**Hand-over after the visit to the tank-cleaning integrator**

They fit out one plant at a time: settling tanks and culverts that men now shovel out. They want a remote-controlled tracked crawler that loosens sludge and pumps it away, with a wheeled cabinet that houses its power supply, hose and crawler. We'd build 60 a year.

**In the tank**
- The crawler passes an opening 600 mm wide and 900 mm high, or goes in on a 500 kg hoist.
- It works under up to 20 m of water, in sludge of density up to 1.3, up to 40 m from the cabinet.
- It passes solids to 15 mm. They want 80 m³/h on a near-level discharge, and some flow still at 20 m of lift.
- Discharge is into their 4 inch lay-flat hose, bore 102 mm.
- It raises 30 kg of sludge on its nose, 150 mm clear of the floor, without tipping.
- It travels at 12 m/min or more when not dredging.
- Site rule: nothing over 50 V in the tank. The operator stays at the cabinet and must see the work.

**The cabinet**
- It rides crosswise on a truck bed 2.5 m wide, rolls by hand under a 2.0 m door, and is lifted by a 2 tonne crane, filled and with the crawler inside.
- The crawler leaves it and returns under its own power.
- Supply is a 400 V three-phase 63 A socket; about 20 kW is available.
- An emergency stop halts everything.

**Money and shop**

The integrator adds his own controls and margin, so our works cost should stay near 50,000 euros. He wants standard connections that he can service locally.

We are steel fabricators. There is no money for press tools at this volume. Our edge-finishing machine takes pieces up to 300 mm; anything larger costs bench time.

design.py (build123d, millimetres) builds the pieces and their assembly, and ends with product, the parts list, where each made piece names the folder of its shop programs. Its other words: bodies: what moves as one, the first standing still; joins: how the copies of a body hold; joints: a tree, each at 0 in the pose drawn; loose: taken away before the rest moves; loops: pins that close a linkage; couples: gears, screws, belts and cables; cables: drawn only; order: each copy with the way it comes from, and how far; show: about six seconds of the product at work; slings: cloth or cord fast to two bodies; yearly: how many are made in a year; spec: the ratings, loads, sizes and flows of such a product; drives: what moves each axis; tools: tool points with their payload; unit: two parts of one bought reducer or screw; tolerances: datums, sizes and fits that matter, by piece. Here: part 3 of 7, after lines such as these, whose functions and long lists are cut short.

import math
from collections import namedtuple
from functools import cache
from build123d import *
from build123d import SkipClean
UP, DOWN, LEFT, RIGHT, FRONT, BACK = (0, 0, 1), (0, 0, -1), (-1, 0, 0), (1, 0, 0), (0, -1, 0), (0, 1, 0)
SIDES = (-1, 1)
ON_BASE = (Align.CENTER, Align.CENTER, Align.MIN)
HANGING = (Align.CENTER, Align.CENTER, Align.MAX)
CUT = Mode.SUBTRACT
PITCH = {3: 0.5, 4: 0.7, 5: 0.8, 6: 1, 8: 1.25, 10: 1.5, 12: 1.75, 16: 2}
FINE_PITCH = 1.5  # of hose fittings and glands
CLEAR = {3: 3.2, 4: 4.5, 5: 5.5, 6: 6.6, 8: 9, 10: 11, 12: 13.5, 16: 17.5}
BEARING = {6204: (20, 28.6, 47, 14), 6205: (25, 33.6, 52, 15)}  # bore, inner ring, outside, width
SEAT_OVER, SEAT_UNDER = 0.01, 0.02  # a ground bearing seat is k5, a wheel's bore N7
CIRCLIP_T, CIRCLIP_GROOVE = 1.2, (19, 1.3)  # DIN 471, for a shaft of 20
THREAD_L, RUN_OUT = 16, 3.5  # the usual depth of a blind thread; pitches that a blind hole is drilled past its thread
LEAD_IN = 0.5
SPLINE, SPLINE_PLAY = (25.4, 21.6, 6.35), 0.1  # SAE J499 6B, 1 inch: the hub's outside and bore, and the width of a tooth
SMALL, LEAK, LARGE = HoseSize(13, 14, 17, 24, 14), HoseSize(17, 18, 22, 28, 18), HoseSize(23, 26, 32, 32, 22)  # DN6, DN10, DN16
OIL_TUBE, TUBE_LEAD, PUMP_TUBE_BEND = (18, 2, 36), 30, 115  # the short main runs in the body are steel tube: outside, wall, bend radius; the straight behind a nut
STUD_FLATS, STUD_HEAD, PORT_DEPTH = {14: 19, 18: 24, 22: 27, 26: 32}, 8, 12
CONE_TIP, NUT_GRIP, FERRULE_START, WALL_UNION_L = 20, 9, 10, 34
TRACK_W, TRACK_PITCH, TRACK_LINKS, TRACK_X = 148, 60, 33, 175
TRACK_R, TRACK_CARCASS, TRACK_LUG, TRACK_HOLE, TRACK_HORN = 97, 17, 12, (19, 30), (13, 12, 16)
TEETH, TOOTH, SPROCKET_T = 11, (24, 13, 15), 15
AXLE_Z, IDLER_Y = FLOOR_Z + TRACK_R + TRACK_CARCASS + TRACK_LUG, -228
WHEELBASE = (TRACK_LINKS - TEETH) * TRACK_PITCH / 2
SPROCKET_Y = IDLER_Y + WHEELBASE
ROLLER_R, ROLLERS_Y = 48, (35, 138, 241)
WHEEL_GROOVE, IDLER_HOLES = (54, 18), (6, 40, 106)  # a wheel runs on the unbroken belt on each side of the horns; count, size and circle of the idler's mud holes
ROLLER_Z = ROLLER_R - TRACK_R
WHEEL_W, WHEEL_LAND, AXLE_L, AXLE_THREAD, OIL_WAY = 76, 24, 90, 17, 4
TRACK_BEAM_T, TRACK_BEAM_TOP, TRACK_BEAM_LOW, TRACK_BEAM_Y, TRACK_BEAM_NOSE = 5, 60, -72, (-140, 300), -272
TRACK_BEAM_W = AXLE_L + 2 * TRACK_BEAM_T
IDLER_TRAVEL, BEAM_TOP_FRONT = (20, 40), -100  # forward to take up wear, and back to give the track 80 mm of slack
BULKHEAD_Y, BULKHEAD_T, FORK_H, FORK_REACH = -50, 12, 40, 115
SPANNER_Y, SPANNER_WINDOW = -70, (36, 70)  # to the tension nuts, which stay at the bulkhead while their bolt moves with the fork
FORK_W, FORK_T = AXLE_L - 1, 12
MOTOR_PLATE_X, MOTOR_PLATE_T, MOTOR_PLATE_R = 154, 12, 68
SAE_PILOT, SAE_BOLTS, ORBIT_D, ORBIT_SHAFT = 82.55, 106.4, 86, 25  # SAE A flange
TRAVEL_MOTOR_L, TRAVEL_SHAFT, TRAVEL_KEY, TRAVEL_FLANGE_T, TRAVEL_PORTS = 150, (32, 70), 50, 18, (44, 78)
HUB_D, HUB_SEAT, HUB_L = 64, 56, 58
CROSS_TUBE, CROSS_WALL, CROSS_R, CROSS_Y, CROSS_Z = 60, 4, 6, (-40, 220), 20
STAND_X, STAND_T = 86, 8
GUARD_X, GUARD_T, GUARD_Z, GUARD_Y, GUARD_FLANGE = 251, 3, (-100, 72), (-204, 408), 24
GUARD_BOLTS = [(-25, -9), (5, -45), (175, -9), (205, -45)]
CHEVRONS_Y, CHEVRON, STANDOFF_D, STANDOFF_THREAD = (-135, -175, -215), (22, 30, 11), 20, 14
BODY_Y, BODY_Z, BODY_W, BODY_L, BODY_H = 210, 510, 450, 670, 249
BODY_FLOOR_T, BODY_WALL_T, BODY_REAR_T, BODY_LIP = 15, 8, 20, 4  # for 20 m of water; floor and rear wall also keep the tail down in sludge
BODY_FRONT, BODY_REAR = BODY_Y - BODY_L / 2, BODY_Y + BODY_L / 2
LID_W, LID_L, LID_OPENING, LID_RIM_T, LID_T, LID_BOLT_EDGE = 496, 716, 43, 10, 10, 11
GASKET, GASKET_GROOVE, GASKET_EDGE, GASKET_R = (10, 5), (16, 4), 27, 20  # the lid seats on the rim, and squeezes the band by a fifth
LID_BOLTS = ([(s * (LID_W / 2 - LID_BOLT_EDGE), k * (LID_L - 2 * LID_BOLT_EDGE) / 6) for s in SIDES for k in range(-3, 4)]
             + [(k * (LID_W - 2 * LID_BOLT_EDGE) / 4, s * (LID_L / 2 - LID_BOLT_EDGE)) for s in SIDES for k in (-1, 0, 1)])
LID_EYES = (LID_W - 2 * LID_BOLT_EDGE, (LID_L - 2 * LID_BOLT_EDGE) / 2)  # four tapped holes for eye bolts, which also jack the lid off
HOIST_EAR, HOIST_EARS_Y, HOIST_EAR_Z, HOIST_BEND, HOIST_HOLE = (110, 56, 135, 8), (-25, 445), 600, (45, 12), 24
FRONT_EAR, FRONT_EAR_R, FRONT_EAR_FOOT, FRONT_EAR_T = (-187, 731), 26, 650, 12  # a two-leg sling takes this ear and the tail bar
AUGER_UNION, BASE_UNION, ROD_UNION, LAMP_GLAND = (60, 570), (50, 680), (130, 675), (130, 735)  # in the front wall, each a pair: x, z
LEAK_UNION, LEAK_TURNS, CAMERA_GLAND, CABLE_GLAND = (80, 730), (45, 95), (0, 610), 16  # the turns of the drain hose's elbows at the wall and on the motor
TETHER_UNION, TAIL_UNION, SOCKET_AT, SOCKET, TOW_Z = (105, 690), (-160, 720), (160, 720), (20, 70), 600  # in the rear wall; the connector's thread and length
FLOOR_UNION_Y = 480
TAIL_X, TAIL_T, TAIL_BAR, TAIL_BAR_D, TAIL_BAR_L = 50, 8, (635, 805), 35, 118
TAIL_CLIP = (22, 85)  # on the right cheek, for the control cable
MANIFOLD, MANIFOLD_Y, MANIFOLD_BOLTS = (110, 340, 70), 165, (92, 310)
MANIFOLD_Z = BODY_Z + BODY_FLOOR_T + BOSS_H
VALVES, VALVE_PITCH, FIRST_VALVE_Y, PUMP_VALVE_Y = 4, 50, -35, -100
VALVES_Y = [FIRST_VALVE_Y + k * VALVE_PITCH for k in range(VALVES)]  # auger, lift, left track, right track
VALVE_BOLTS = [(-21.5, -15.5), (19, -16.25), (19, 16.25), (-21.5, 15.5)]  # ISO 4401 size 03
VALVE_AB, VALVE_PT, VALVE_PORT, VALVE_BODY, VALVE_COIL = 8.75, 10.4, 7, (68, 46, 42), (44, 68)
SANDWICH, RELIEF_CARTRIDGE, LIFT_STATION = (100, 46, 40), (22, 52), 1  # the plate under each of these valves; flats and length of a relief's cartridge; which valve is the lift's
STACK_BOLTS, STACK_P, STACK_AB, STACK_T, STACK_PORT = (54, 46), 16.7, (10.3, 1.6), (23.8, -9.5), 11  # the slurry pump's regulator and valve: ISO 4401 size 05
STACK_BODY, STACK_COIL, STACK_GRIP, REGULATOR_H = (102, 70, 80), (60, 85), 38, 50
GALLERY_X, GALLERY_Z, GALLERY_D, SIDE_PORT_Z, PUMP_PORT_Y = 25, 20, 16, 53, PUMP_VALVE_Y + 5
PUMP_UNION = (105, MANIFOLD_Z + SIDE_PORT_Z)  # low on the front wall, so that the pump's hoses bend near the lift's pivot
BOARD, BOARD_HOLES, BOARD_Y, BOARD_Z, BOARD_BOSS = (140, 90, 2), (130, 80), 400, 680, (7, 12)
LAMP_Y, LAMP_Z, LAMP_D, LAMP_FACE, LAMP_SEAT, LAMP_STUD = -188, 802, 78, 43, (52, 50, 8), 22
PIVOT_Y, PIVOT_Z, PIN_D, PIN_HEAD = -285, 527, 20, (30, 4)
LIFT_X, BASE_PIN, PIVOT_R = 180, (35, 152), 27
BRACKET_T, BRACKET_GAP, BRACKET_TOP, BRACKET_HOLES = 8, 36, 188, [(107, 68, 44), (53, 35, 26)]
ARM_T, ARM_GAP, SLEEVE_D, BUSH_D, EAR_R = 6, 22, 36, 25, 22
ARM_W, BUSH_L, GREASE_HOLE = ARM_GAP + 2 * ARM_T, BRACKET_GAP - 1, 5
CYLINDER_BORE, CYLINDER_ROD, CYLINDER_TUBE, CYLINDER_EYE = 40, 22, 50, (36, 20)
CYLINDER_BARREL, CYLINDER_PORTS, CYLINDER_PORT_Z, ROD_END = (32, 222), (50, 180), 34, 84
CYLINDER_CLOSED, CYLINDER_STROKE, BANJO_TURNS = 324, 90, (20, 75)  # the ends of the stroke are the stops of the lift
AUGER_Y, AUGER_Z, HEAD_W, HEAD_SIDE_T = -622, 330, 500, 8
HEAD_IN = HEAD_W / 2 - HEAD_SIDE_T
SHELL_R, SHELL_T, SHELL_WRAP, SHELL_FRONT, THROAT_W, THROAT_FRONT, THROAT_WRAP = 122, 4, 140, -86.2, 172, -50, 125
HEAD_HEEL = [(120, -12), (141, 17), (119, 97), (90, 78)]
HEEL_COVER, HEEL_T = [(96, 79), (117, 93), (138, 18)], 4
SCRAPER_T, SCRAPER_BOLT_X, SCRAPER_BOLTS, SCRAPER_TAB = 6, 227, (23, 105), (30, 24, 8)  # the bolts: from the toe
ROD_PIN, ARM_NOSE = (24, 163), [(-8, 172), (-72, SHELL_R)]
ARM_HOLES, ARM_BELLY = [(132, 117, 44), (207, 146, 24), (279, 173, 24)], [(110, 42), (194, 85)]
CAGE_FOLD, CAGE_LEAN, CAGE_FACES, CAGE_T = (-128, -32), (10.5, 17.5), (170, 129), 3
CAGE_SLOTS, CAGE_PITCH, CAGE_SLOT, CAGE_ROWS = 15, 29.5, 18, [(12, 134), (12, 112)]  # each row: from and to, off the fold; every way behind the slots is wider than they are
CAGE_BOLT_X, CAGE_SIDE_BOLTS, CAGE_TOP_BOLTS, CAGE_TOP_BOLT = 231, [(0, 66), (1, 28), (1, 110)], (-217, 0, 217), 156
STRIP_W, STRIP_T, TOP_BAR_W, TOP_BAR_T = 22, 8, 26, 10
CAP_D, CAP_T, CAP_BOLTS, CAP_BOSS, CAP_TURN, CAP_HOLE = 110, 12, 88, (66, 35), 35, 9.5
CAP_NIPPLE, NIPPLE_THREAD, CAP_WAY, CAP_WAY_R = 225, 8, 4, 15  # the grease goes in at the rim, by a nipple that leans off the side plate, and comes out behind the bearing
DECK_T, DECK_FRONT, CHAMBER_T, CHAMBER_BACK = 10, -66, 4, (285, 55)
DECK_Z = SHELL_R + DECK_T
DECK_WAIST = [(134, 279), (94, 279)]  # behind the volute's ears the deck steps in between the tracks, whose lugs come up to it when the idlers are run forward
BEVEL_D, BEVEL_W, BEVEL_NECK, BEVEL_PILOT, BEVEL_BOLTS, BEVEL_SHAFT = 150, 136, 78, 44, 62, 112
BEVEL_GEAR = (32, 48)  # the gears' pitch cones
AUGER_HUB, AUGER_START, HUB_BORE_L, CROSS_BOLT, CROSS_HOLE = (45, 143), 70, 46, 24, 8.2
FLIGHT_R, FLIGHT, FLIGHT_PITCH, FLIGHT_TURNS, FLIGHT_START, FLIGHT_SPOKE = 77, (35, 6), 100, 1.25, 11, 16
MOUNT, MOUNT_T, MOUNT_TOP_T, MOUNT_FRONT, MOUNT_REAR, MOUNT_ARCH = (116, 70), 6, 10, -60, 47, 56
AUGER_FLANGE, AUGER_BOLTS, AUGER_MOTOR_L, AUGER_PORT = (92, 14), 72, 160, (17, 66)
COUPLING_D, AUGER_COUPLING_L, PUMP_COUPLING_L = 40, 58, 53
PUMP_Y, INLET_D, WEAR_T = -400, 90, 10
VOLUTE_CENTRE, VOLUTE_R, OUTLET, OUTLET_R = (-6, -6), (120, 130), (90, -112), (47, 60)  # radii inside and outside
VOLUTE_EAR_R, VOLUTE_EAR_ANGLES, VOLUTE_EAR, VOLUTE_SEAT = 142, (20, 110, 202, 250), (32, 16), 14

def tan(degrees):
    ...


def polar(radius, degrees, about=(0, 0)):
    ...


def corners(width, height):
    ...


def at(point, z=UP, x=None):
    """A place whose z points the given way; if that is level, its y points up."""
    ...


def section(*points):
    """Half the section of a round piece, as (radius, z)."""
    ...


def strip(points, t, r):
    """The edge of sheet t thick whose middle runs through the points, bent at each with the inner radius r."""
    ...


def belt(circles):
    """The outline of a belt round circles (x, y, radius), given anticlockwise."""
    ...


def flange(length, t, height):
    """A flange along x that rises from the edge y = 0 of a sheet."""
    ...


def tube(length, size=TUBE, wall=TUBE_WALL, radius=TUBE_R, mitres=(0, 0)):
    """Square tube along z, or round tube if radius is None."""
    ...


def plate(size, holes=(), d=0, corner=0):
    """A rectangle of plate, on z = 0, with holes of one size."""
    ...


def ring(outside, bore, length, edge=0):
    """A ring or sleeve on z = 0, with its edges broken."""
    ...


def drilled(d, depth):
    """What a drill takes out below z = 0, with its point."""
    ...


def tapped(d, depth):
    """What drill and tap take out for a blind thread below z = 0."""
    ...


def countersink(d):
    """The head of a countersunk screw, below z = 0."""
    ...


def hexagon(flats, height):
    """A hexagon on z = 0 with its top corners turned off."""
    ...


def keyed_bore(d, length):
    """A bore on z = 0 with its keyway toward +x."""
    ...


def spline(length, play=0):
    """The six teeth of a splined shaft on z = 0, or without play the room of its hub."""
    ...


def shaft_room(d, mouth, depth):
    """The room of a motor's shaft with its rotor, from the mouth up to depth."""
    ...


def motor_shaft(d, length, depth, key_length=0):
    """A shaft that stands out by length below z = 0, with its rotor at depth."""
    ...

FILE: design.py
# ======== Undercarriage: side plates are drawn in (y, z), wheels along z

def track_station(run):
    """The place that far along the track's pitch line from under the sprocket: y runs along, z points outward."""
    half = TEETH * TRACK_PITCH / 2
    for side in SIDES:
        if run < WHEELBASE:
            return Pos(Y=side * (run - WHEELBASE / 2)) * Rot(X=90 - 90 * side)
        run -= WHEELBASE
        if run < half:
            return Pos(Y=side * WHEELBASE / 2) * Rot(X=90 - 90 * side - 180 * run / half)
        run -= half


def make_track():
    outer, edge = TRACK_R + TRACK_CARCASS, TRACK_W / 2
    with BuildPart() as link:  # the tread lugs and guide horns of one link
        with BuildSketch(Plane.XY.offset(outer - 2)):
            Polygon((14, -11), (edge - 18, -11), (edge - 18, -18), (edge - 1, -18), (edge - 1, 18), (edge - 18, 18), (edge - 18, 11), (14, 11), align=None)
            mirror(about=Plane.YZ)
        extrude(amount=TRACK_LUG + 2)
        gap, wide, high = TRACK_HORN
        for x in (gap, -gap - wide):
            with BuildSketch(Plane.YZ.offset(x)):
                Polygon((-12, TRACK_R + 2), (-6, TRACK_R - high), (6, TRACK_R - high), (12, TRACK_R + 2), align=None)
            extrude(amount=wide)
    with BuildPart() as part:
        with BuildSketch(Plane.YZ):
            SlotCenterToCenter(WHEELBASE, 2 * outer)
            SlotCenterToCenter(WHEELBASE, 2 * TRACK_R, mode=CUT)
        extrude(amount=edge, both=True)
        with Locations(*[track_station((k + 0.5) * TRACK_PITCH) for k in range(TRACK_LINKS)]):
            add(link.part)
        with Locations(*[track_station(k * TRACK_PITCH) * Pos(Z=TRACK_R + 8) for k in range(TRACK_LINKS)]):
            Box(*TRACK_HOLE, 2 * TRACK_CARCASS, mode=CUT)  # the sprocket's teeth go in here
    return part.part


def make_inner_beam_side():
    (front, rear), top, nose = TRACK_BEAM_Y, TRACK_BEAM_TOP - TRACK_BEAM_T, TRACK_BEAM_NOSE
    with BuildPart() as part:
        with BuildSketch():
            Polygon((rear, TRACK_BEAM_LOW), (rear, top), (front, top), (nose + 10, 26), (nose, 16), (nose, -16), (nose + 10, -26), (front, TRACK_BEAM_LOW), align=None)
            with Locations((IDLER_Y + (IDLER_TRAVEL[1] - IDLER_TRAVEL[0]) / 2, 0)):
                SlotCenterToCenter(sum(IDLER_TRAVEL), CLEAR[10], mode=CUT)
            with Locations(*[(y, ROLLER_Z) for y in ROLLERS_Y]):
                Circle(CLEAR[10] / 2, mode=CUT)
        extrude(amount=TRACK_BEAM_T / 2, both=True)
    return part.part


def make_outer_beam_side():
    with BuildPart() as part:
        add(make_inner_beam_side())
        add(Pos(SPANNER_Y, 0, -TRACK_BEAM_T / 2) * plate((*SPANNER_WINDOW, TRACK_BEAM_T), corner=10), mode=CUT)
    return part.part


def make_beam_top():
    return plate((TRACK_BEAM_W - TRACK_BEAM_T, TRACK_BEAM_Y[1] - BEAM_TOP_FRONT, TRACK_BEAM_T))


def make_beam_end():
    return plate((TRACK_BEAM_W, TRACK_BEAM_TOP - TRACK_BEAM_LOW, MOTOR_PLATE_T), corner=5)


def make_bulkhead():
    w, top = AXLE_L / 2, TRACK_BEAM_TOP - TRACK_BEAM_T
    with BuildPart() as part:
        with BuildSketch():
            Polygon((-w, -30), (w, -30), (w, top - 4), (w - 4, top), (4 - w, top), (-w, top - 4), align=None)
            Circle(CLEAR[12] / 2, mode=CUT)
        extrude(amount=BULKHEAD_T)
    return part.part


def make_motor_plate():
    reach = SPROCKET_Y - TRACK_BEAM_Y[1] - MOTOR_PLATE_T
    with BuildPart() as part:
        with BuildSketch():
            Circle(MOTOR_PLATE_R)
            Polygon((0, MOTOR_PLATE_R - 1), (-reach, TRACK_BEAM_TOP - 5), (-reach, TRACK_BEAM_LOW + 5), (0, 1 - MOTOR_PLATE_R), align=None)
            Circle(SAE_PILOT / 2 + 0.2, mode=CUT)
            Rectangle(MOTOR_PLATE_R, 40, align=(Align.MIN, Align.CENTER), mode=CUT)  # the shaft comes in from the rear
            with GridLocations(1, SAE_BOLTS, 1, 2):
                Circle(12 / 2, mode=CUT)
        extrude(amount=MOTOR_PLATE_T)
    return part.part


def make_cross_tube():
    return tube(2 * TRACK_X - TRACK_BEAM_W, CROSS_TUBE, CROSS_WALL, CROSS_R)


def make_body_stand():
    low, top, (front, rear) = CROSS_Z + CROSS_TUBE / 2, BODY_Z - AXLE_Z, CROSS_Y
    with BuildPart() as part:
        with BuildSketch():
            Polygon((front - 24, low), (rear + 24, low), (rear + 110, top), (front - 70, top), align=None)
            with Locations(*[(front + k * (rear - front) / 2, (low + top) / 2) for k in range(3)]):
                Circle(32, mode=CUT)
        extrude(amount=STAND_T / 2, both=True)
    return part.part


def wheel_blank(radius):
    w, land, seat = WHEEL_W / 2, WHEEL_LAND / 2, (BEARING[6204][2] - SEAT_UNDER) / 2
    half = [(seat - 3, land), (seat, land), (seat, w - LEAD_IN), (seat + LEAD_IN, w), (radius - 1, w), (radius, w - 1)]
    with BuildPart() as part:
        revolve(section(*half, *[(r, -z) for r, z in reversed(half)]), Axis.Z)
    return part.part


def wheel(radius):
    w, deep = WHEEL_GROOVE[0] / 2, WHEEL_GROOVE[1]
    half = [(radius - deep, w), (radius - 1, w), (radius + 1, w + 2)]
    with BuildPart() as part:
        add(wheel_blank(radius))
        revolve(section(*half, *[(r, -z) for r, z in reversed(half)]), Axis.Z, mode=CUT)  # the track's horns run in here
    return part.part


def make_idler():
    count, d, bolt_circle = IDLER_HOLES
    with BuildPart() as part:
        add(wheel(TRACK_R))
        with PolarLocations(bolt_circle / 2, count):
            Hole(d / 2)
    return part.part


def make_roller():
    return wheel(ROLLER_R)


AXLE_SEAT, CIRCLIP_Z = BEARING[6204][0] + SEAT_OVER, WHEEL_LAND / 2 + BEARING[6204][3]


def axle_blank():
    r, w = AXLE_SEAT / 2, AXLE_L / 2
    half = [(0, w), (r - 1, w), (r, w - 2), (r, WHEEL_LAND / 2), (r + 3, WHEEL_LAND / 2)]
    with BuildPart() as part:
        revolve(section(*half, *[(x, -z) for x, z in reversed(half)]), Axis.Z)
        with Locations(at((0, 0, w)), at((0, 0, -w), DOWN)):
            add(tapped(10, AXLE_THREAD), mode=CUT)
    return part.part


def make_wheel_axle():
    with BuildPart() as part:
        add(axle_blank())
        with Locations(at((0, 0, CIRCLIP_Z)), at((0, 0, -CIRCLIP_Z), DOWN)):
            add(ring(AXLE_SEAT + 1, *CIRCLIP_GROOVE), mode=CUT)
        with Locations(Pos(), at((0, 0, 0), RIGHT)):  # the wheel is filled with oil through these ways, which its bolts then shut
            Cylinder(OIL_WAY / 2, AXLE_L, mode=CUT)
    return part.part


def make_fork_leg():
    r = BEARING[6204][0] / 2
    with BuildPart() as part:  # from the idler's axle
        with BuildSketch():
            with Locations((-r - 4, 0)):
                Rectangle(FORK_REACH - FORK_T + r + 4, FORK_H, align=(Align.MIN, Align.CENTER))
            with Locations((-FORK_H / 2, 0)):
                SlotCenterToCenter(FORK_H, 2 * r + 0.3, mode=CUT)
        extrude(amount=TRACK_BEAM_T / 2, both=True)
    return part.part


def make_fork_bridge():
    return plate((FORK_W, FORK_H, FORK_T), [(0, 0)], 12)


def make_sprocket():
    base, tip, high = TOOTH
    with BuildPart() as part:
        with BuildSketch():
            Circle(TRACK_R)
            with PolarLocations(TRACK_R, TEETH, -90):
                Polygon((-2, -base / 2), (high - 3, -tip / 2 - 2), (high, 1 - tip / 2), (high, tip / 2 - 1), (high - 3, tip / 2 + 2), (-2, base / 2), align=None)
            Circle(HUB_SEAT / 2 + 0.15, mode=CUT)
            with PolarLocations(60, 5, 90):
                Circle(16, mode=CUT)  # mud holes
        extrude(amount=SPROCKET_T)
    return part.part


def make_sprocket_hub():
    with BuildPart() as part:
        revolve(section((0, 0), (HUB_SEAT / 2 - 1, 0), (HUB_SEAT / 2, 1), (HUB_SEAT / 2, SPROCKET_T), (HUB_D / 2, SPROCKET_T), (HUB_D / 2, HUB_L - 1), (HUB_D / 2 - 1, HUB_L), (0, HUB_L)), Axis.Z)
        add(keyed_bore(TRAVEL_SHAFT[0], HUB_L), mode=CUT)
    return part.part


def orbital_body(length):
    """The stack of an orbital motor from its flange at z = 0, with seams and the end cover's bolts."""
    r = ORBIT_D / 2
    with BuildPart() as part:
        Cylinder(r, length - 6, align=ON_BASE)
        for z in (length - 55, length - 24):
            add(Pos(Z=z) * ring(2 * r, 2 * r - 2, 1.5), mode=CUT)
        with Locations((0, 0, length - 6)):
            with PolarLocations(r - 10, 6):
                Cylinder(6.5, 6, align=ON_BASE)
        Cylinder(SAE_PILOT / 2, 6, align=HANGING)
    return part.part


TRAVEL_PORTS_Z = [MOTOR_PLATE_X - x for x in TRAVEL_PORTS]
TRAVEL_SHOULDER = TRACK_X - SPROCKET_T / 2 - MOTOR_PLATE_X


def make_travel_motor():
    with BuildPart() as part:  # its shaft points to -z, its ports to +x
        add(orbital_body(TRAVEL_MOTOR_L))
        extrude(belt([(0, -SAE_BOLTS / 2, 13), (0, 0, ORBIT_D / 2 + 3), (0, SAE_BOLTS / 2, 13), (0, 0, ORBIT_D / 2 + 3)]), TRAVEL_FLANGE_T, dir=UP)
        with Locations((0, 0, sum(TRAVEL_PORTS_Z) / 2)):
            Box(ORBIT_D / 2 + 1, 32, 62, align=(Align.MIN, Align.CENTER, Align.CENTER))
        with GridLocations(1, SAE_BOLTS, 1, 2):
            Cylinder(CLEAR[12] / 2, TRAVEL_FLANGE_T, align=ON_BASE, mode=CUT)
        with Locations(*[at((ORBIT_D / 2 + 1, 0, z), RIGHT) for z in TRAVEL_PORTS_Z]):
            Cylinder(SMALL.port / 2, PORT_DEPTH, align=HANGING, mode=CUT)
        add(shaft_room(TRAVEL_SHAFT[0], -6, 60), mode=CUT)
    return part.part


def make_travel_shaft():
    with BuildPart() as part:
        add(motor_shaft(*TRAVEL_SHAFT, 60, TRAVEL_KEY))
        with Locations((0, 0, -TRAVEL_SHOULDER)):
            Cylinder(19, TRAVEL_SHOULDER - 6.2, align=ON_BASE)
        with Locations((0, 0, -TRAVEL_SHAFT[1])):
            Cylinder(8 / 2, 18, align=ON_BASE, mode=CUT)
    return part.part


STANDOFF_L = GUARD_X - TRACK_X - TRACK_BEAM_W / 2


def make_guard_standoff():
    with BuildPart() as part:
        Cylinder(STANDOFF_D / 2, STANDOFF_L, align=ON_BASE)
        chamfer(part.edges().filter_by(GeomType.CIRCLE), LEAD_IN)
        add(Pos(Z=STANDOFF_L) * tapped(8, STANDOFF_THREAD), mode=CUT)
    return part.part


def make_left_guard():
    (low, top), (front, rear), (back, high, wide) = GUARD_Z, GUARD_Y, CHEVRON
    middle = (low + top) / 2
    with BuildPart() as part:  # z points toward the track
        with BuildSketch():
            with Locations(((front + rear) / 2, middle)):
                SlotCenterToCenter(rear - front, top - low)
            with Locations(*GUARD_BOLTS):
                Circle(CLEAR[8] / 2 + 0.5, mode=CUT)
            with Locations(*[(y, middle) for y in CHEVRONS_Y]):
                Polygon((-wide, 0), (back - wide, -high), (back, -high), (0, 0), (back, high), (back - wide, high), align=None, mode=CUT)
            with Locations((GUARD_BOLTS[0][0] + 2, GUARD_BOLTS[1][1])):  # lets mud out
                Polygon((-16, -16), (12, -12), (0, 16), align=None, mode=CUT)
        extrude(amount=GUARD_T)
        add(Pos((front + rear) / 2, top) * flange(rear - front - 10, GUARD_T, GUARD_FLANGE))
    return part.part


def make_right_guard():
    with BuildPart() as part:
        add(mirror(make_left_guard(), Plane.YZ, mode=Mode.PRIVATE))
    return part.part


# ======== Body

WALL_H = BODY_H - BODY_FLOOR_T
WALL_Z = BODY_Z + BODY_FLOOR_T + WALL_H / 2
FLOOR_HOLES = [(s * x, FLOOR_UNION_Y) for s in SIDES for x in TRAVEL_PORTS]


def mirrored(*spots):
    return [(s * x, z) for x, z in spots for s in SIDES]


def make_body_floor():
    return plate((BODY_W + 2 * BODY_LIP, BODY_L + 2 * BODY_LIP, BODY_FLOOR_T), [(x, y - BODY_Y) for x, y in FLOOR_HOLES], SMALL.thread, 4)


def make_body_side():
    return plate((BODY_L, WALL_H, BODY_WALL_T))


FRONT_HOLES = {LARGE.thread: mirrored(PUMP_UNION), SMALL.thread: mirrored(AUGER_UNION, BASE_UNION, ROD_UNION), LEAK.thread: [LEAK_UNION], CABLE_GLAND: mirrored(LAMP_GLAND) + [CAMERA_GLAND]}
REAR_HOLES = {LARGE.thread: mirrored(TETHER_UNION), LEAK.thread: [TAIL_UNION], SOCKET[0]: [SOCKET_AT]}


def body_end(t, holes):
    """As seen from the front; each hole has a fine thread."""
    with BuildPart() as part:
        with BuildSketch():
            Rectangle(BODY_W - 2 * BODY_WALL_T, WALL_H)
            for thread, spots in holes.items():
                with Locations(*[(x, z - WALL_Z) for x, z in spots]):
                    Circle(thread / 2, mode=CUT)
        extrude(amount=t)
    return part.part


def make_body_front():
    return body_end(BODY_WALL_T, FRONT_HOLES)


def make_body_rear():
    return body_end(BODY_REAR_T, REAR_HOLES)


def rim_blank(t):
    with BuildPart() as part:
        add(plate((LID_W, LID_L, t), corner=8))
        add(plate((LID_W - 2 * LID_OPENING, LID_L - 2 * LID_OPENING, t), corner=15), mode=CUT)
    return part.part


def gasket_band(width, t):
    """It runs over the walls, inside all the bolts. Gasket and groove share the inner edge, against which the water presses."""
    with BuildPart() as part:
        with BuildSketch():
            for side, mode in ((2 * width - GASKET_GROOVE[0], Mode.ADD), (-GASKET_GROOVE[0], CUT)):
                RectangleRounded(LID_W - 2 * GASKET_EDGE + side, LID_L - 2 * GASKET_EDGE + side, GASKET_R + side / 2, mode=mode)
        extrude(amount=t)
    return part.part


def make_lid_rim():
    with BuildPart() as part:
        add(rim_blank(LID_RIM_T))
        add(Pos(Z=LID_RIM_T - GASKET_GROOVE[1]) * gasket_band(*GASKET_GROOVE), mode=CUT)
        with Locations(*LID_BOLTS):
            Hole(6 / 2)
    return part.part


def make_lid_gasket():
    return gasket_band(*GASKET)

def make_lid():
    with BuildPart() as part:
        add(plate((LID_W, LID_L, LID_T), LID_BOLTS, 7, 8))
        with Locations(*corners(*LID_EYES)):
            Hole(8 / 2)
    return part.part


def make_front_ear():
    (y, z), r = FRONT_EAR, FRONT_EAR_R
    with BuildPart() as part:  # from its hole
        with BuildSketch():
            Circle(r)
            Polygon((0, r), polar(r, 225), (BODY_FRONT - y - 8, FRONT_EAR_FOOT - z), (BODY_FRONT - y, FRONT_EAR_FOOT - z), (BODY_FRONT - y, r), align=None)
            Circle(HOIST_HOLE / 2, mode=CUT)
        extrude(amount=FRONT_EAR_T / 2, both=True)
    return part.part


def make_hoist_ear():
    (foot, top, high, t), (flat, lean) = HOIST_EAR, HOIST_BEND
    with BuildPart() as part:  # its foot lies on the wall, its top leans away
        extrude(Plane.YZ * strip([(0, t / 2), (flat, t / 2), polar(high - flat, lean, (flat, t / 2))], t, 1.25 * t), foot / 2, both=True)
        with BuildSketch(Plane(Pos(0, flat, t / 2) * Rot(X=lean))):
            with Locations((0, high - flat - 27)):
                Circle(HOIST_HOLE / 2)
            for s in SIDES:
                Polygon(*[(s * foot / 2, 8), (s * foot / 2, high - flat), (s * (top / 2 - 10), high - flat), (s * top / 2, high - flat - 10)][::s], align=None)
        extrude(amount=t, both=True, mode=CUT)
    return part.part


def make_tail_cheek():
    y, z = TAIL_BAR[0] - BODY_REAR, TAIL_BAR[1] - WALL_Z
    with BuildPart() as part:
        with BuildSketch():
            Polygon((0, 10), (30, 10), (y + 26, z - 10), (y - 26, z + 10), (34, 100), (0, 100), align=None)
            with Locations((y, z)):
                Circle(28)
                Circle(TAIL_BAR_D / 2 + 0.2, mode=CUT)
            with Locations(TAIL_CLIP):
                Circle(6 / 2, mode=CUT)
        extrude(amount=TAIL_T / 2, both=True)
    return part.part


def make_tail_bar():
    with BuildPart() as part:
        Cylinder(TAIL_BAR_D / 2, TAIL_BAR_L)
    return part.part


def make_board_boss():
    with BuildPart() as part:
        Cylinder(BOARD_BOSS[0] / 2, BOARD_BOSS[1], align=ON_BASE)
        Cylinder(3 / 2, BOARD_BOSS[1], align=ON_BASE, mode=CUT)
    return part.part


def make_valve_board():
    return plate(BOARD, corners(*BOARD_HOLES), CLEAR[3], 2)


def ported(mouth, way, thread, d, depth):
    """A passage, and the threaded port at its mouth."""
    return [(mouth, way, thread - FINE_PITCH, PORT_DEPTH + 5, (thread, PORT_DEPTH, FINE_PITCH)), (mouth, way, d, depth, None)]


# Each cross way is drilled from a side, through a gallery, to the drilling under a valve's P or T port, and is plugged: side, y, drill
CROSS_WAYS = [(-1, PUMP_VALVE_Y + STACK_P, STACK_PORT + 1), *[(s, y + s * VALVE_PT, VALVE_PORT + 1) for s in SIDES for y in VALVES_Y]]


def manifold_holes():
    """Each hole: its mouth, the way in, the drill, its depth, and the thread with its depth and pitch."""
    w, length, h = MANIFOLD
    holes = [((x, y, h), DOWN, CLEAR[8], h, None) for x, y in corners(*MANIFOLD_BOLTS)]
    for s, y, d in CROSS_WAYS:
        holes += ported((s * w / 2, y, GALLERY_Z), (-s, 0, 0), SMALL.port, d, w / 2 + 3)
    for s in SIDES:  # pressure gallery at -x, tank gallery at +x
        for end in SIDES:
            holes += ported((s * GALLERY_X, end * length / 2, GALLERY_Z), (0, -end, 0), LARGE.port, GALLERY_D, length / 2 + 2)
        for y in VALVES_Y:
            holes += [((0, y + s * VALVE_PT, h), DOWN, VALVE_PORT, h - GALLERY_Z, None), ((s * VALVE_AB, y, h), DOWN, VALVE_PORT, h - SIDE_PORT_Z + 2, None),
                      *ported((s * w / 2, y, SIDE_PORT_Z), (-s, 0, 0), SMALL.port, VALVE_PORT + 1, w / 2 - VALVE_AB)]
        holes += [((s * STACK_AB[0], PUMP_VALVE_Y + STACK_AB[1], h), DOWN, STACK_PORT, h - SIDE_PORT_Z + 3, None),
                  *ported((s * w / 2, PUMP_PORT_Y, SIDE_PORT_Z), (-s, 0, 0), LARGE.port, STACK_PORT + 1, w / 2 - STACK_AB[0])]
    holes += [((x, PUMP_VALVE_Y + y, h), DOWN, STACK_PORT, h - GALLERY_Z, None) for x, y in ((0, STACK_P), STACK_T)]
    holes += [((u, PUMP_VALVE_Y + v, h), DOWN, 5, 17, (6, 14, PITCH[6])) for u, v in corners(*STACK_BOLTS)]
    return holes + [((u, y + v, h), DOWN, 4.2, 13, (5, 10, PITCH[5])) for y in VALVES_Y for u, v in VALVE_BOLTS]


def make_manifold():
    with BuildPart() as part:
        Box(*MANIFOLD, align=ON_BASE)
        for mouth, way, d, depth, thread in manifold_holes():
            with Locations(at(Vector(mouth) - Vector(way) * 2, -Vector(way))):
                add(drilled(d, depth + 2), mode=CUT)
                if thread:
                    Cylinder(thread[0] / 2, thread[1] + 2, align=HANGING, mode=CUT)
    return part.part


VALVE_PLUG = (VALVE_BODY[0] / 2 + VALVE_COIL[1] / 2, 78)


def make_valve():
    with BuildPart() as part:
        add(plate(VALVE_BODY, VALVE_BOLTS, CLEAR[5], 3))
        for s in SIDES:
            with Locations(at((s * VALVE_BODY[0] / 2, 0, 23), (s, 0, 0))):
                Cylinder(VALVE_COIL[0] / 2, VALVE_COIL[1] - 10, align=ON_BASE)
                Cylinder(15, VALVE_COIL[1], align=ON_BASE)
            with Locations((s * VALVE_PLUG[0], 0, 40)):  # DIN 43650 plug
                Box(28, 28, VALVE_PLUG[1] - 40, align=ON_BASE)
    return part.part


def sandwich(reach):
    """The plate under a small valve; a cartridge or its plug stands that far out of each end."""
    with BuildPart() as part:
        add(plate(SANDWICH, VALVE_BOLTS, CLEAR[5], 3))
        for s in SIDES:
            add(at((s * SANDWICH[0] / 2, 0, SANDWICH[2] / 2), (s, 0, 0)) * hexagon(RELIEF_CARTRIDGE[0], reach))
    return part.part


def make_relief_plate():
    return sandwich(RELIEF_CARTRIDGE[1])


def make_check_plate():
    return sandwich(STUD_HEAD)


STACK_PLUG = ((STACK_BODY[0] + STACK_COIL[1]) / 2, -STACK_COIL[0] / 2 - 15, STACK_BODY[2] / 2)


def make_pump_valve():
    (w, _, h), (d, length) = STACK_BODY, STACK_COIL
    with BuildPart() as part:
        add(plate(STACK_BODY, corners(*STACK_BOLTS), CLEAR[6], 3))
        with Locations(*[(x, y, STACK_GRIP) for x, y in corners(*STACK_BOLTS)]):
            Cylinder(11 / 2, h, align=ON_BASE, mode=CUT)
        with Locations(at((w / 2, 0, h / 2), RIGHT)):
            Cylinder(d / 2, length - 10, align=ON_BASE)
            Cylinder(20, length, align=ON_BASE)
        with Locations(STACK_PLUG):  # DIN 43650 plug
            Box(28, 38, 28)
    return part.part


def make_flow_regulator():
    with BuildPart() as part:  # a sandwich plate, with the screw that sets it
        add(plate((*STACK_BODY[:2], REGULATOR_H), corners(*STACK_BOLTS), CLEAR[6], 3))
        add(at((-STACK_BODY[0] / 2, 0, REGULATOR_H / 2), LEFT) * hexagon(27, 30))
    return part.part


def oil_tube(points):
    """Bent tube that starts along x, and lies in the plane z = 0."""
    d, wall, r = OIL_TUBE
    with BuildPart() as part:
        with BuildLine():
            FilletPolyline(*points, radius=r)
        with BuildSketch(Plane.YZ):
            Circle(d / 2)
            Circle(d / 2 - wall, mode=CUT)
        sweep()
    return part.part


def pump_tube_corners():
    """From the cone on the manifold's side to the one in the front wall, which lies toward +y."""
    out, run = PUMP_UNION[0] - MANIFOLD[0] / 2 - CONE_TIP, MANIFOLD_Y + PUMP_PORT_Y - BODY_FRONT - WALL_UNION_L
    corner = TUBE_LEAD + OIL_TUBE[2] * tan(PUMP_TUBE_BEND / 2)
    return [(0, 0), (corner, 0), (out, (out - corner) * tan(PUMP_TUBE_BEND)), (out, run)]


GALLERY_RISE = (TETHER_UNION[0] - GALLERY_X, TETHER_UNION[1] - MANIFOLD_Z - GALLERY_Z)


def gallery_tube_corners():
    """From the cone on the manifold's end to the one in the rear wall."""
    run, offset = BODY_REAR - WALL_UNION_L - MANIFOLD_Y - MANIFOLD[1] / 2 - CONE_TIP, math.hypot(*GALLERY_RISE)
    return [(0, 0), (run / 2, 0), (run / 2, offset), (run, offset)]


def make_pump_tube():
    return oil_tube(pump_tube_corners())


def make_gallery_tube():
    return oil_tube(gallery_tube_corners())


def make_lamp_seat():
    return plate(LAMP_SEAT, [(0, 0)], CLEAR[8], 3)


LAMP_RISE = LAMP_Z - PIVOT_Z - BRACKET_TOP - LAMP_SEAT[2]


def make_lamp():
    r, face = LAMP_D / 2, LAMP_FACE
    with BuildPart() as part:  # shines along z; its stem points to -y
        revolve(section((0, -26), (22, -26), (27, -21), (27, face - 18), (r, face - 14), (r, face - 2), (r - 2, face), (r - 8, face), (r - 8, face - 9), (0, face - 9)), Axis.Z)
        with Locations((0, 0, face - 9)):
            with PolarLocations(15, 3, 90):
                Cone(7, 11, 5, align=ON_BASE)  # the three LED lenses
        with Locations(at((0, -LAMP_RISE, 0), BACK)):
            Cylinder(8, LAMP_RISE - 20, align=ON_BASE)
            add(hexagon(19, 10))
            Cylinder(8 / 2, LAMP_STUD, align=HANGING)
    return part.part


def make_lamp_glass():
    with BuildPart() as part:
        with Locations((0, 0, LAMP_FACE - 4)):
            Cylinder(LAMP_D / 2 - 8, 3, align=ON_BASE)
    return part.part


# ======== Lift

PIVOT = (PIVOT_Y - AUGER_Y, PIVOT_Z - AUGER_Z)  # from the auger's axis
CYLINDER_RUN = Vector(0, ROD_PIN[0] - PIVOT[0] - BASE_PIN[0], ROD_PIN[1] - PIVOT[1] - BASE_PIN[1])


def make_hinge_bracket():
    wall, (u, v) = BODY_FRONT - PIVOT_Y, BASE_PIN
    with BuildPart() as part:
        with BuildSketch():
            Polygon((wall, BODY_Z + BODY_FLOOR_T + 2 - PIVOT_Z), (wall, BRACKET_TOP), (u + 28, BRACKET_TOP), polar(EAR_R - 1, 115, BASE_PIN), (u + 5, v - 30), polar(PIVOT_R - 1, 152), polar(PIVOT_R - 1, 270), (70, -24), align=None)
            Circle(PIVOT_R)
            with Locations(BASE_PIN):
                Circle(EAR_R)
            for y, z, d in [(0, 0, PIN_D), (u, v, PIN_D), *BRACKET_HOLES]:
                with Locations((y, z)):
                    Circle(d / 2, mode=CUT)
        extrude(amount=BRACKET_T / 2, both=True)
    return part.part


PIN_BOSS_L = (BRACKET_GAP - CYLINDER_EYE[1] - 1) / 2


def make_pin_boss():
    return ring(SLEEVE_D, PIN_D, PIN_BOSS_L, LEAD_IN)


def pin(grip):
    r, (head, t) = PIN_D / 2 - 0.02, PIN_HEAD
    with BuildPart() as part:
        revolve(section((0, t), (head / 2 - 1, t), (head / 2, t - 1), (head / 2, 0), (r, 0), (r, 1 - grip), (r - 1, -grip), (0, -grip)), Axis.Z)
        add(at((0, 0, -grip), DOWN) * tapped(8, THREAD_L), mode=CUT)
    return part.part


LONG_GRIP, SHORT_GRIP = BRACKET_GAP + 2 * BRACKET_T + 0.8, ARM_W + 0.8


def make_bracket_pin():
    return pin(LONG_GRIP)


def make_rod_pin():
    return pin(SHORT_GRIP)


def make_arm_plate():
    with BuildPart() as part:
        with BuildSketch():
            Polygon(ARM_NOSE[1], (0, SHELL_R), *ARM_BELLY, polar(PIVOT_R - 1, -58, PIVOT), polar(PIVOT_R - 1, 104, PIVOT), (ROD_PIN[0] + 38, ROD_PIN[1] - 15), polar(EAR_R - 1, 130, ROD_PIN), ARM_NOSE[0], align=None)
            for centre, r in ((PIVOT, PIVOT_R), (ROD_PIN, EAR_R)):
                with Locations(centre):
                    Circle(r)
            for y, z, d in [(0, 0, 2 * SHELL_R), (*PIVOT, SLEEVE_D + 0.3), (*ROD_PIN, PIN_D), *ARM_HOLES]:
                with Locations((y, z)):
                    Circle(d / 2, mode=CUT)
        extrude(amount=ARM_T / 2, both=True)
    return part.part


NOSE_RUN = Vector(0, ARM_NOSE[1][0] - ARM_NOSE[0][0], ARM_NOSE[1][1] - ARM_NOSE[0][1])


def make_arm_nose():
    return plate((ARM_GAP, round(NOSE_RUN.length) - 17, ARM_T))


def greased(outside, bore, length, hole):
    """A sleeve with a hole through its wall toward -x."""
    with BuildPart() as part:
        add(ring(outside, bore, length, LEAD_IN))
        with Locations(at((0, 0, length / 2), LEFT)):
            Cylinder(hole / 2, outside, align=ON_BASE, mode=CUT)
    return part.part


def make_pivot_sleeve():
    return greased(SLEEVE_D, BUSH_D, ARM_W, 6)


def make_pivot_bush():
    return greased(BUSH_D + 0.05, PIN_D + 0.05, BUSH_L, GREASE_HOLE)


def cylinder_eye(z, neck):
    with BuildPart() as part:
        with Locations(at((0, 0, z), RIGHT)):
            Cylinder(CYLINDER_EYE[0] / 2, CYLINDER_EYE[1])
        with Locations((0, 0, z + neck / 2)):
            Box(CYLINDER_EYE[1], 26, abs(neck))
        with Locations(at((0, 0, z), RIGHT)):
            Cylinder(PIN_D / 2 + 0.05, CYLINDER_EYE[1], mode=CUT)
    return part.part


def make_cylinder_barrel():
    r, (base, nose) = CYLINDER_TUBE / 2, CYLINDER_BARREL
    gland = base + 38 + CYLINDER_STROKE
    with BuildPart() as part:  # along z from its pin; the ports face +y
        revolve(section((0, base), (r - 5, base), (r, base + 5), (r, nose - 26), (r + 3, nose - 26), (r + 3, nose - 3), (r, nose), (CYLINDER_ROD / 2 + 0.05, nose),
                        (CYLINDER_ROD / 2 + 0.05, gland), (CYLINDER_BORE / 2, gland), (CYLINDER_BORE / 2, base + 8), (0, base + 8)), Axis.Z)
        add(cylinder_eye(0, base + 1))
        with Locations(*[at((0, CYLINDER_PORT_Z, z), BACK) for z in CYLINDER_PORTS]):
            Cylinder(11.5, CYLINDER_PORT_Z - r + 3.5, align=HANGING)
            Cylinder(SMALL.port / 2, PORT_DEPTH - 1, align=HANGING, mode=CUT)
    return part.part


def make_cylinder_rod():
    piston = CYLINDER_BARREL[0] + 9 - CYLINDER_CLOSED
    with BuildPart() as part:  # z = 0 at its pin
        revolve(section((0, piston), (CYLINDER_BORE / 2 - 0.05, piston), (CYLINDER_BORE / 2 - 0.05, piston + 28), (CYLINDER_ROD / 2, piston + 28), (CYLINDER_ROD / 2, -ROD_END), (0, -ROD_END)), Axis.Z)
    return part.part


def make_rod_eye():
    with BuildPart() as part:
        revolve(section((0, -ROD_END), (14, -ROD_END), (15.5, 2 - ROD_END), (15.5, -44), (10, -32), (0, -32)), Axis.Z)
        add(cylinder_eye(0, -36))
    return part.part


# ======== Head

CAGE_WAYS = [polar(1, 90 - CAGE_LEAN[0]), polar(1, CAGE_LEAN[1] - 90)]  # up and down from the fold


def on_cage(face, run, depth=0):
    """The point that far along the upper (0) or lower (1) face from the fold, and that deep behind its outside."""
    (u, v), hand = CAGE_WAYS[face], 1 - 2 * face
    return CAGE_FOLD[0] + u * run + hand * v * depth, CAGE_FOLD[1] + v * run - hand * u * depth


def cage_line(depth, top=CAGE_FACES[0]):
    return [on_cage(0, top, depth), on_cage(0, depth * tan(sum(CAGE_LEAN) / 2), depth), on_cage(1, CAGE_FACES[1], depth)]


def cage_place(face, x, run, depth=0):
    """A place on the cage whose z points outward."""
    outer, inner = on_cage(face, run, depth), on_cage(face, run, depth + 1)
    return at((x, *outer), (0, outer[0] - inner[0], outer[1] - inner[1]), RIGHT)


CAGE_BOLTS = [(0, x, CAGE_TOP_BOLT) for x in CAGE_TOP_BOLTS] + [(face, s * CAGE_BOLT_X, run) for s in SIDES for face, run in CAGE_SIDE_BOLTS]
CAGE_R = 2 * STRIP_T


def make_cage():
    with BuildPart() as part:
        extrude(Plane.YZ * strip(cage_line(CAGE_T / 2), CAGE_T, CAGE_R), HEAD_W / 2, both=True)
        for face, (start, end) in enumerate(CAGE_ROWS):
            with BuildSketch(Plane(cage_place(face, 0, (start + end) / 2))):
                with GridLocations(CAGE_PITCH, 1, CAGE_SLOTS, 1):
                    SlotOverall(end - start - 8, CAGE_SLOT, rotation=90)
            extrude(amount=-CAGE_T, mode=CUT)
        with Locations(*[cage_place(*bolt) for bolt in CAGE_BOLTS]):
            Cylinder(10 / 2, CAGE_T, align=HANGING, mode=CUT)
    return part.part


def make_cage_strip():
    with BuildPart() as part:
        extrude(Plane.YZ * strip(cage_line(CAGE_T + STRIP_T / 2, CAGE_TOP_BOLT - TOP_BAR_W / 2), STRIP_T, STRIP_T), STRIP_W / 2, both=True)
        with Locations(*[cage_place(face, 0, run, CAGE_T) for face, run in CAGE_SIDE_BOLTS]):
            Cylinder(8 / 2, STRIP_T, align=HANGING, mode=CUT)
    return part.part


def make_cage_bar():
    return plate((2 * HEAD_IN, TOP_BAR_W, TOP_BAR_T), [(x, 0) for x in CAGE_TOP_BOLTS], 8)


TOE = cage_line(CAGE_T)[2]
SOLE = math.degrees(math.atan2(TOE[1], TOE[0]) + math.acos(SHELL_R / math.hypot(*TOE)))  # where the line from the toe touches the shell's circle


def make_head_side():
    fold = cage_line(CAGE_T)[1]
    brow = on_cage(0, (SHELL_R - on_cage(0, 0, CAGE_T)[1]) / CAGE_WAYS[0][1], CAGE_T)
    with BuildPart() as part:
        with BuildSketch() as outline:
            Circle(SHELL_R)
            with Locations((-SHELL_R * 1.5, 0)):
                Rectangle(2 * SHELL_R, 2 * SHELL_R, mode=CUT)
            Polygon((0, SHELL_R), brow, fold, TOE, polar(SHELL_R, SOLE), *HEAD_HEEL, (0, 0), align=None)
            fillet(outline.vertices().sort_by(Axis.X)[0], CAGE_R)
            Circle(CAP_BOSS[0] / 2 + 1, mode=CUT)  # the cap finds its place on the auger, and is then bolted fast
            with PolarLocations(CAP_BOLTS / 2, 4, CAP_TURN):
                Circle(8 / 2, mode=CUT)
        extrude(amount=HEAD_SIDE_T / 2, both=True)
    return part.part


def shell_band(width, front, wrap):
    with BuildPart() as part:
        with BuildSketch(Plane.XZ):
            with Locations((0, SHELL_R)):
                Rectangle(width, SHELL_T, align=(Align.CENTER, Align.MAX))
        revolve(axis=Axis((0, 0, 0), LEFT), revolution_arc=wrap)
        with Locations((0, 0, SHELL_R)):
            Box(width, -front, SHELL_T, align=(Align.CENTER, Align.MAX, Align.MAX))
    return part.part


def make_head_shell():
    with BuildPart() as part:
        add(shell_band(2 * HEAD_IN, SHELL_FRONT, SHELL_WRAP))
        add(shell_band(THROAT_W, THROAT_FRONT, THROAT_WRAP), mode=CUT)
    return part.part


def on_sole(x, run, depth=0):
    """A place that far from the toe along the side plates' lower edge, and that far in from it; z points outward."""
    return at((x, *polar(depth, SOLE + 180, polar(run, SOLE + 90, TOE))), (0, *polar(1, SOLE)), RIGHT)


SCRAPER_SEATS = [on_sole(s * SCRAPER_BOLT_X, run) for s in SIDES for run in SCRAPER_BOLTS]


def make_scraper():
    r, start = SHELL_R - SCRAPER_T / 2, on_sole(0, 0.5, SCRAPER_T / 2).position
    with BuildPart() as part:  # it shuts the head from the toe to the shell's lip, and leads all that lies above the floor up to the auger
        extrude(Plane.YZ * strip([(start.Y, start.Z), polar(r, SOLE), polar(r, 89.5 - SHELL_WRAP)], SCRAPER_T, SCRAPER_T), HEAD_IN - 0.5, both=True)
        with Locations(*[on_sole(s * HEAD_IN, 0) for s in SIDES]):
            Box(2 * STRIP_W + 2, 2 * STRIP_T + 2, SCRAPER_T, align=HANGING, mode=CUT)
        with Locations(*SCRAPER_SEATS):
            Cylinder(CLEAR[8] / 2, SCRAPER_T, align=HANGING, mode=CUT)
            add(countersink(8), mode=CUT)
    return part.part


def make_scraper_tab():
    return plate(SCRAPER_TAB, [(0, 0)], 8)


HEEL_W = HEAD_IN - LIFT_X - ARM_W / 2


def make_heel_cover():
    with BuildPart() as part:
        extrude(Plane.YZ * strip(HEEL_COVER, HEEL_T, HEEL_T), HEEL_W / 2, both=True)
    return part.part


PUMP_AT = PUMP_Y - AUGER_Y
VOLUTE_EARS = [polar(VOLUTE_EAR_R, a, VOLUTE_CENTRE) for a in VOLUTE_EAR_ANGLES]
DECK_W = 2 * LIFT_X - ARM_W


def make_head_deck():
    with BuildPart() as part:
        with BuildSketch() as outline:
            w, rear = DECK_W / 2, PUMP_AT + VOLUTE_EARS[1][1] + VOLUTE_EAR[0] / 2
            Polygon((-w, DECK_FRONT), (w, DECK_FRONT), (w, PUMP_AT + 10), *DECK_WAIST, (80, rear), (-80, rear), *[(-x, y) for x, y in reversed(DECK_WAIST)], (-w, PUMP_AT + 10), align=None)
            fillet(outline.vertices().group_by(Axis.Y)[-1], 20)
            Circle(BEVEL_PILOT / 2 + 0.1, mode=CUT)
            with PolarLocations(BEVEL_BOLTS / 2, 4, 45):
                Circle(CLEAR[8] / 2, mode=CUT)
            with Locations((0, PUMP_AT)):
                Circle(INLET_D / 2 + 5, mode=CUT)
                with Locations(*VOLUTE_EARS):
                    Circle(10 / 2, mode=CUT)
        extrude(amount=DECK_T)
    return part.part


CHAMBER_LIP = polar(SHELL_R, 90 - THROAT_WRAP - 3)


def make_chamber_side():
    with BuildPart() as part:
        with BuildSketch():
            Polygon((35, SHELL_R), (35, -40), polar(SHELL_R - 1, 90 - THROAT_WRAP - 9), (CHAMBER_BACK[0] + 6, CHAMBER_BACK[1] - 9), (CHAMBER_BACK[0] + 6, SHELL_R), align=None)
            Circle(SHELL_R, mode=CUT)
        extrude(amount=CHAMBER_T / 2, both=True)
    return part.part


CHAMBER_SLOPE = math.degrees(math.atan2(CHAMBER_BACK[1] - CHAMBER_LIP[1], CHAMBER_BACK[0] - CHAMBER_LIP[0]))


def make_chamber_floor():
    with BuildPart() as part:
        extrude(Plane.YZ * strip([polar(6, CHAMBER_SLOPE, CHAMBER_LIP), CHAMBER_BACK, (CHAMBER_BACK[0], SHELL_R)], CHAMBER_T, CHAMBER_T), THROAT_W / 2, both=True)
    return part.part


MOUNT_H = MOUNT[1] - MOUNT_TOP_T


def make_mount_cheek():
    with BuildPart() as part:
        with BuildSketch():
            Polygon((DECK_FRONT, 0), (MOUNT_REAR, 0), (MOUNT_REAR, MOUNT_H), (MOUNT_FRONT, MOUNT_H), align=None)
        extrude(amount=MOUNT_T / 2, both=True)
    return part.part


def make_mount_front():
    with BuildPart() as part:
        with BuildSketch():
            Rectangle(MOUNT[0] - 2 * MOUNT_T, MOUNT_H, align=(Align.CENTER, Align.MIN))
            with Locations((0, -6)):
                Circle(MOUNT_ARCH / 2, mode=CUT)
        extrude(amount=MOUNT_T)
    return part.part


def make_mount_top():
    with BuildPart() as part:
        with BuildSketch():
            with Locations((0, (MOUNT_FRONT + MOUNT_REAR + 3) / 2)):
                RectangleRounded(MOUNT[0], MOUNT_REAR + 3 - MOUNT_FRONT, 3)
            Circle(SAE_PILOT / 2 + 0.6, mode=CUT)  # the coupling centres the motor
            with GridLocations(AUGER_BOLTS, AUGER_BOLTS, 2, 2):
                Circle(8 / 2, mode=CUT)
        extrude(amount=MOUNT_TOP_T)
    return part.part


def make_bevel_case():
    room = 2 * BEVEL_GEAR[1] + 0.2
    with BuildPart() as part:  # the output lies along x, the input points up
        with Locations(at((0, 0, 0), RIGHT)):
            Cylinder(BEVEL_D / 2, BEVEL_W - 28)
        fillet(part.edges().filter_by(GeomType.CIRCLE), 6)
        with Locations(at((0, 0, 0), RIGHT)):
            Cylinder(34, BEVEL_W)
        revolve(section((0, 0), (32, 0), (32, SHELL_R - 22), (BEVEL_NECK / 2, SHELL_R - 16), (BEVEL_NECK / 2, SHELL_R), (BEVEL_PILOT / 2, SHELL_R), (BEVEL_PILOT / 2, SHELL_R + 4), (0, SHELL_R + 4)), Axis.Z)
        with Locations(at((0, 0, 0), RIGHT)):
            Cylinder(ORBIT_SHAFT / 2 + 0.05, BEVEL_W, mode=CUT)
        Box(room, room, room, mode=CUT)
        Cylinder(ORBIT_SHAFT / 2 + 0.05, SHELL_R + 4, align=ON_BASE, mode=CUT)
        with Locations((0, 0, SHELL_R)):
            with PolarLocations(BEVEL_BOLTS / 2, 4, 45):
                Cylinder(8 / 2, 14, align=HANGING, mode=CUT)
    return part.part


AUGER_COUPLING_Z, AUGER_SPLINE_L = SHELL_R + 5, AUGER_COUPLING_L / 2 - 1


def make_bevel_input():
    toe, heel = BEVEL_GEAR
    with BuildPart() as part:
        revolve(section((0, toe), (toe - 0.1, toe), (heel - 0.1, heel), (ORBIT_SHAFT / 2, heel), (ORBIT_SHAFT / 2, SHELL_R + 4.1), (16, SHELL_R + 4.1), (16, AUGER_COUPLING_Z), (0, AUGER_COUPLING_Z)), Axis.Z)
        add(Pos(Z=AUGER_COUPLING_Z) * spline(AUGER_SPLINE_L, SPLINE_PLAY))
    return part.part


def make_bevel_output():
    r, (toe, heel) = ORBIT_SHAFT / 2, BEVEL_GEAR
    with BuildPart() as part:
        revolve(section((0, -BEVEL_SHAFT), (r, -BEVEL_SHAFT), (r, -heel), (toe, -heel), (toe, 4 - heel), (r, 4 - heel), (r, toe), (toe - 0.1, toe), (heel - 0.1, heel), (r, heel), (r, BEVEL_SHAFT), (0, BEVEL_SHAFT)), Axis.Z)
        with Locations(*[at((0, 0, s * (AUGER_START + CROSS_BOLT)), RIGHT) for s in SIDES]):
            Cylinder(CROSS_HOLE / 2, ORBIT_SHAFT, mode=CUT)
    return part.part


def make_auger_motor():
    w, t = AUGER_FLANGE
    with BuildPart() as part:  # its shaft points down, its ports to +x
        add(orbital_body(AUGER_MOTOR_L))
        add(plate((w, w, t), corners(AUGER_BOLTS, AUGER_BOLTS), CLEAR[8], 8))
        with Locations((0, 0, AUGER_PORT[1])):
            Box(ORBIT_D / 2 + 1, 58, 44, align=(Align.MIN, Align.CENTER, Align.CENTER))
        with Locations(*[at((ORBIT_D / 2 + 1, s * AUGER_PORT[0], AUGER_PORT[1]), RIGHT) for s in SIDES]):
            Cylinder(SMALL.port / 2, PORT_DEPTH, align=HANGING, mode=CUT)
        add(shaft_room(ORBIT_SHAFT, -6, 50), mode=CUT)
    return part.part


def make_auger_shaft():
    out = DECK_Z + MOUNT[1] - AUGER_COUPLING_Z - AUGER_COUPLING_L
    with BuildPart() as part:
        add(motor_shaft(ORBIT_SHAFT, out - 2, 50))
        add(Pos(Z=-out - AUGER_SPLINE_L) * spline(AUGER_SPLINE_L + 1, SPLINE_PLAY))
        with Locations((0, 0, 0.5 - out)):
            Cylinder(16, out - 6.7, align=ON_BASE)
    return part.part


def coupling(bore, length, room):
    with BuildPart() as part:
        add(ring(COUPLING_D, bore, length, LEAD_IN))
        add(room, mode=CUT)
    return part.part


def make_auger_coupling():
    return coupling(SPLINE[1], AUGER_COUPLING_L, spline(AUGER_COUPLING_L))


JOURNAL_END = HEAD_W / 2 - 9  # the outer face of the auger's bearings


def make_auger_hub():
    r, length, journal, end = AUGER_HUB[0] / 2, AUGER_HUB[1], BEARING[6205][0] / 2, JOURNAL_END - AUGER_START
    with BuildPart() as part:
        revolve(section((0, 0), (r - 1, 0), (r, 1), (r, length - 1), (r - 1, length), (journal, length), (journal, end - 2), (journal - 1, end), (0, end)), Axis.Z)
        add(at((0, 0, 0), DOWN) * drilled(ORBIT_SHAFT, HUB_BORE_L), mode=CUT)
        with Locations(at((0, 0, CROSS_BOLT), RIGHT)):
            Cylinder(CROSS_HOLE / 2, 2 * r, mode=CUT)
    return part.part


def flight(hand):
    """A ribbon of flat bar wound on edge; hand 1 is a right-hand screw."""
    with BuildPart() as part:
        path = Edge.make_helix(FLIGHT_PITCH, FLIGHT_PITCH * FLIGHT_TURNS, FLIGHT_R, lefthand=hand < 0)
        with BuildSketch(Plane(path @ 0, RIGHT, (0, hand, 0))):
            Rectangle(*FLIGHT)
        sweep(path=path, is_frenet=True)
    return part.part


def make_left_flight():
    return flight(-1)


def make_right_flight():
    return flight(1)


FLIGHT_SPOKE_L = math.sqrt((FLIGHT_R - FLIGHT[0] / 2) ** 2 - (FLIGHT_SPOKE / 2) ** 2) - AUGER_HUB[0] / 2


def make_flight_spoke():
    with BuildPart() as part:
        Cylinder(FLIGHT_SPOKE / 2, FLIGHT_SPOKE_L, align=ON_BASE)
    return part.part


CAP_FLOOR = JOURNAL_END - HEAD_W / 2 + 4
NIPPLE_SEAT = Rot(Z=CAP_NIPPLE) * at((CAP_D / 2, 0, CAP_T / 2 - 0.5), RIGHT, UP)
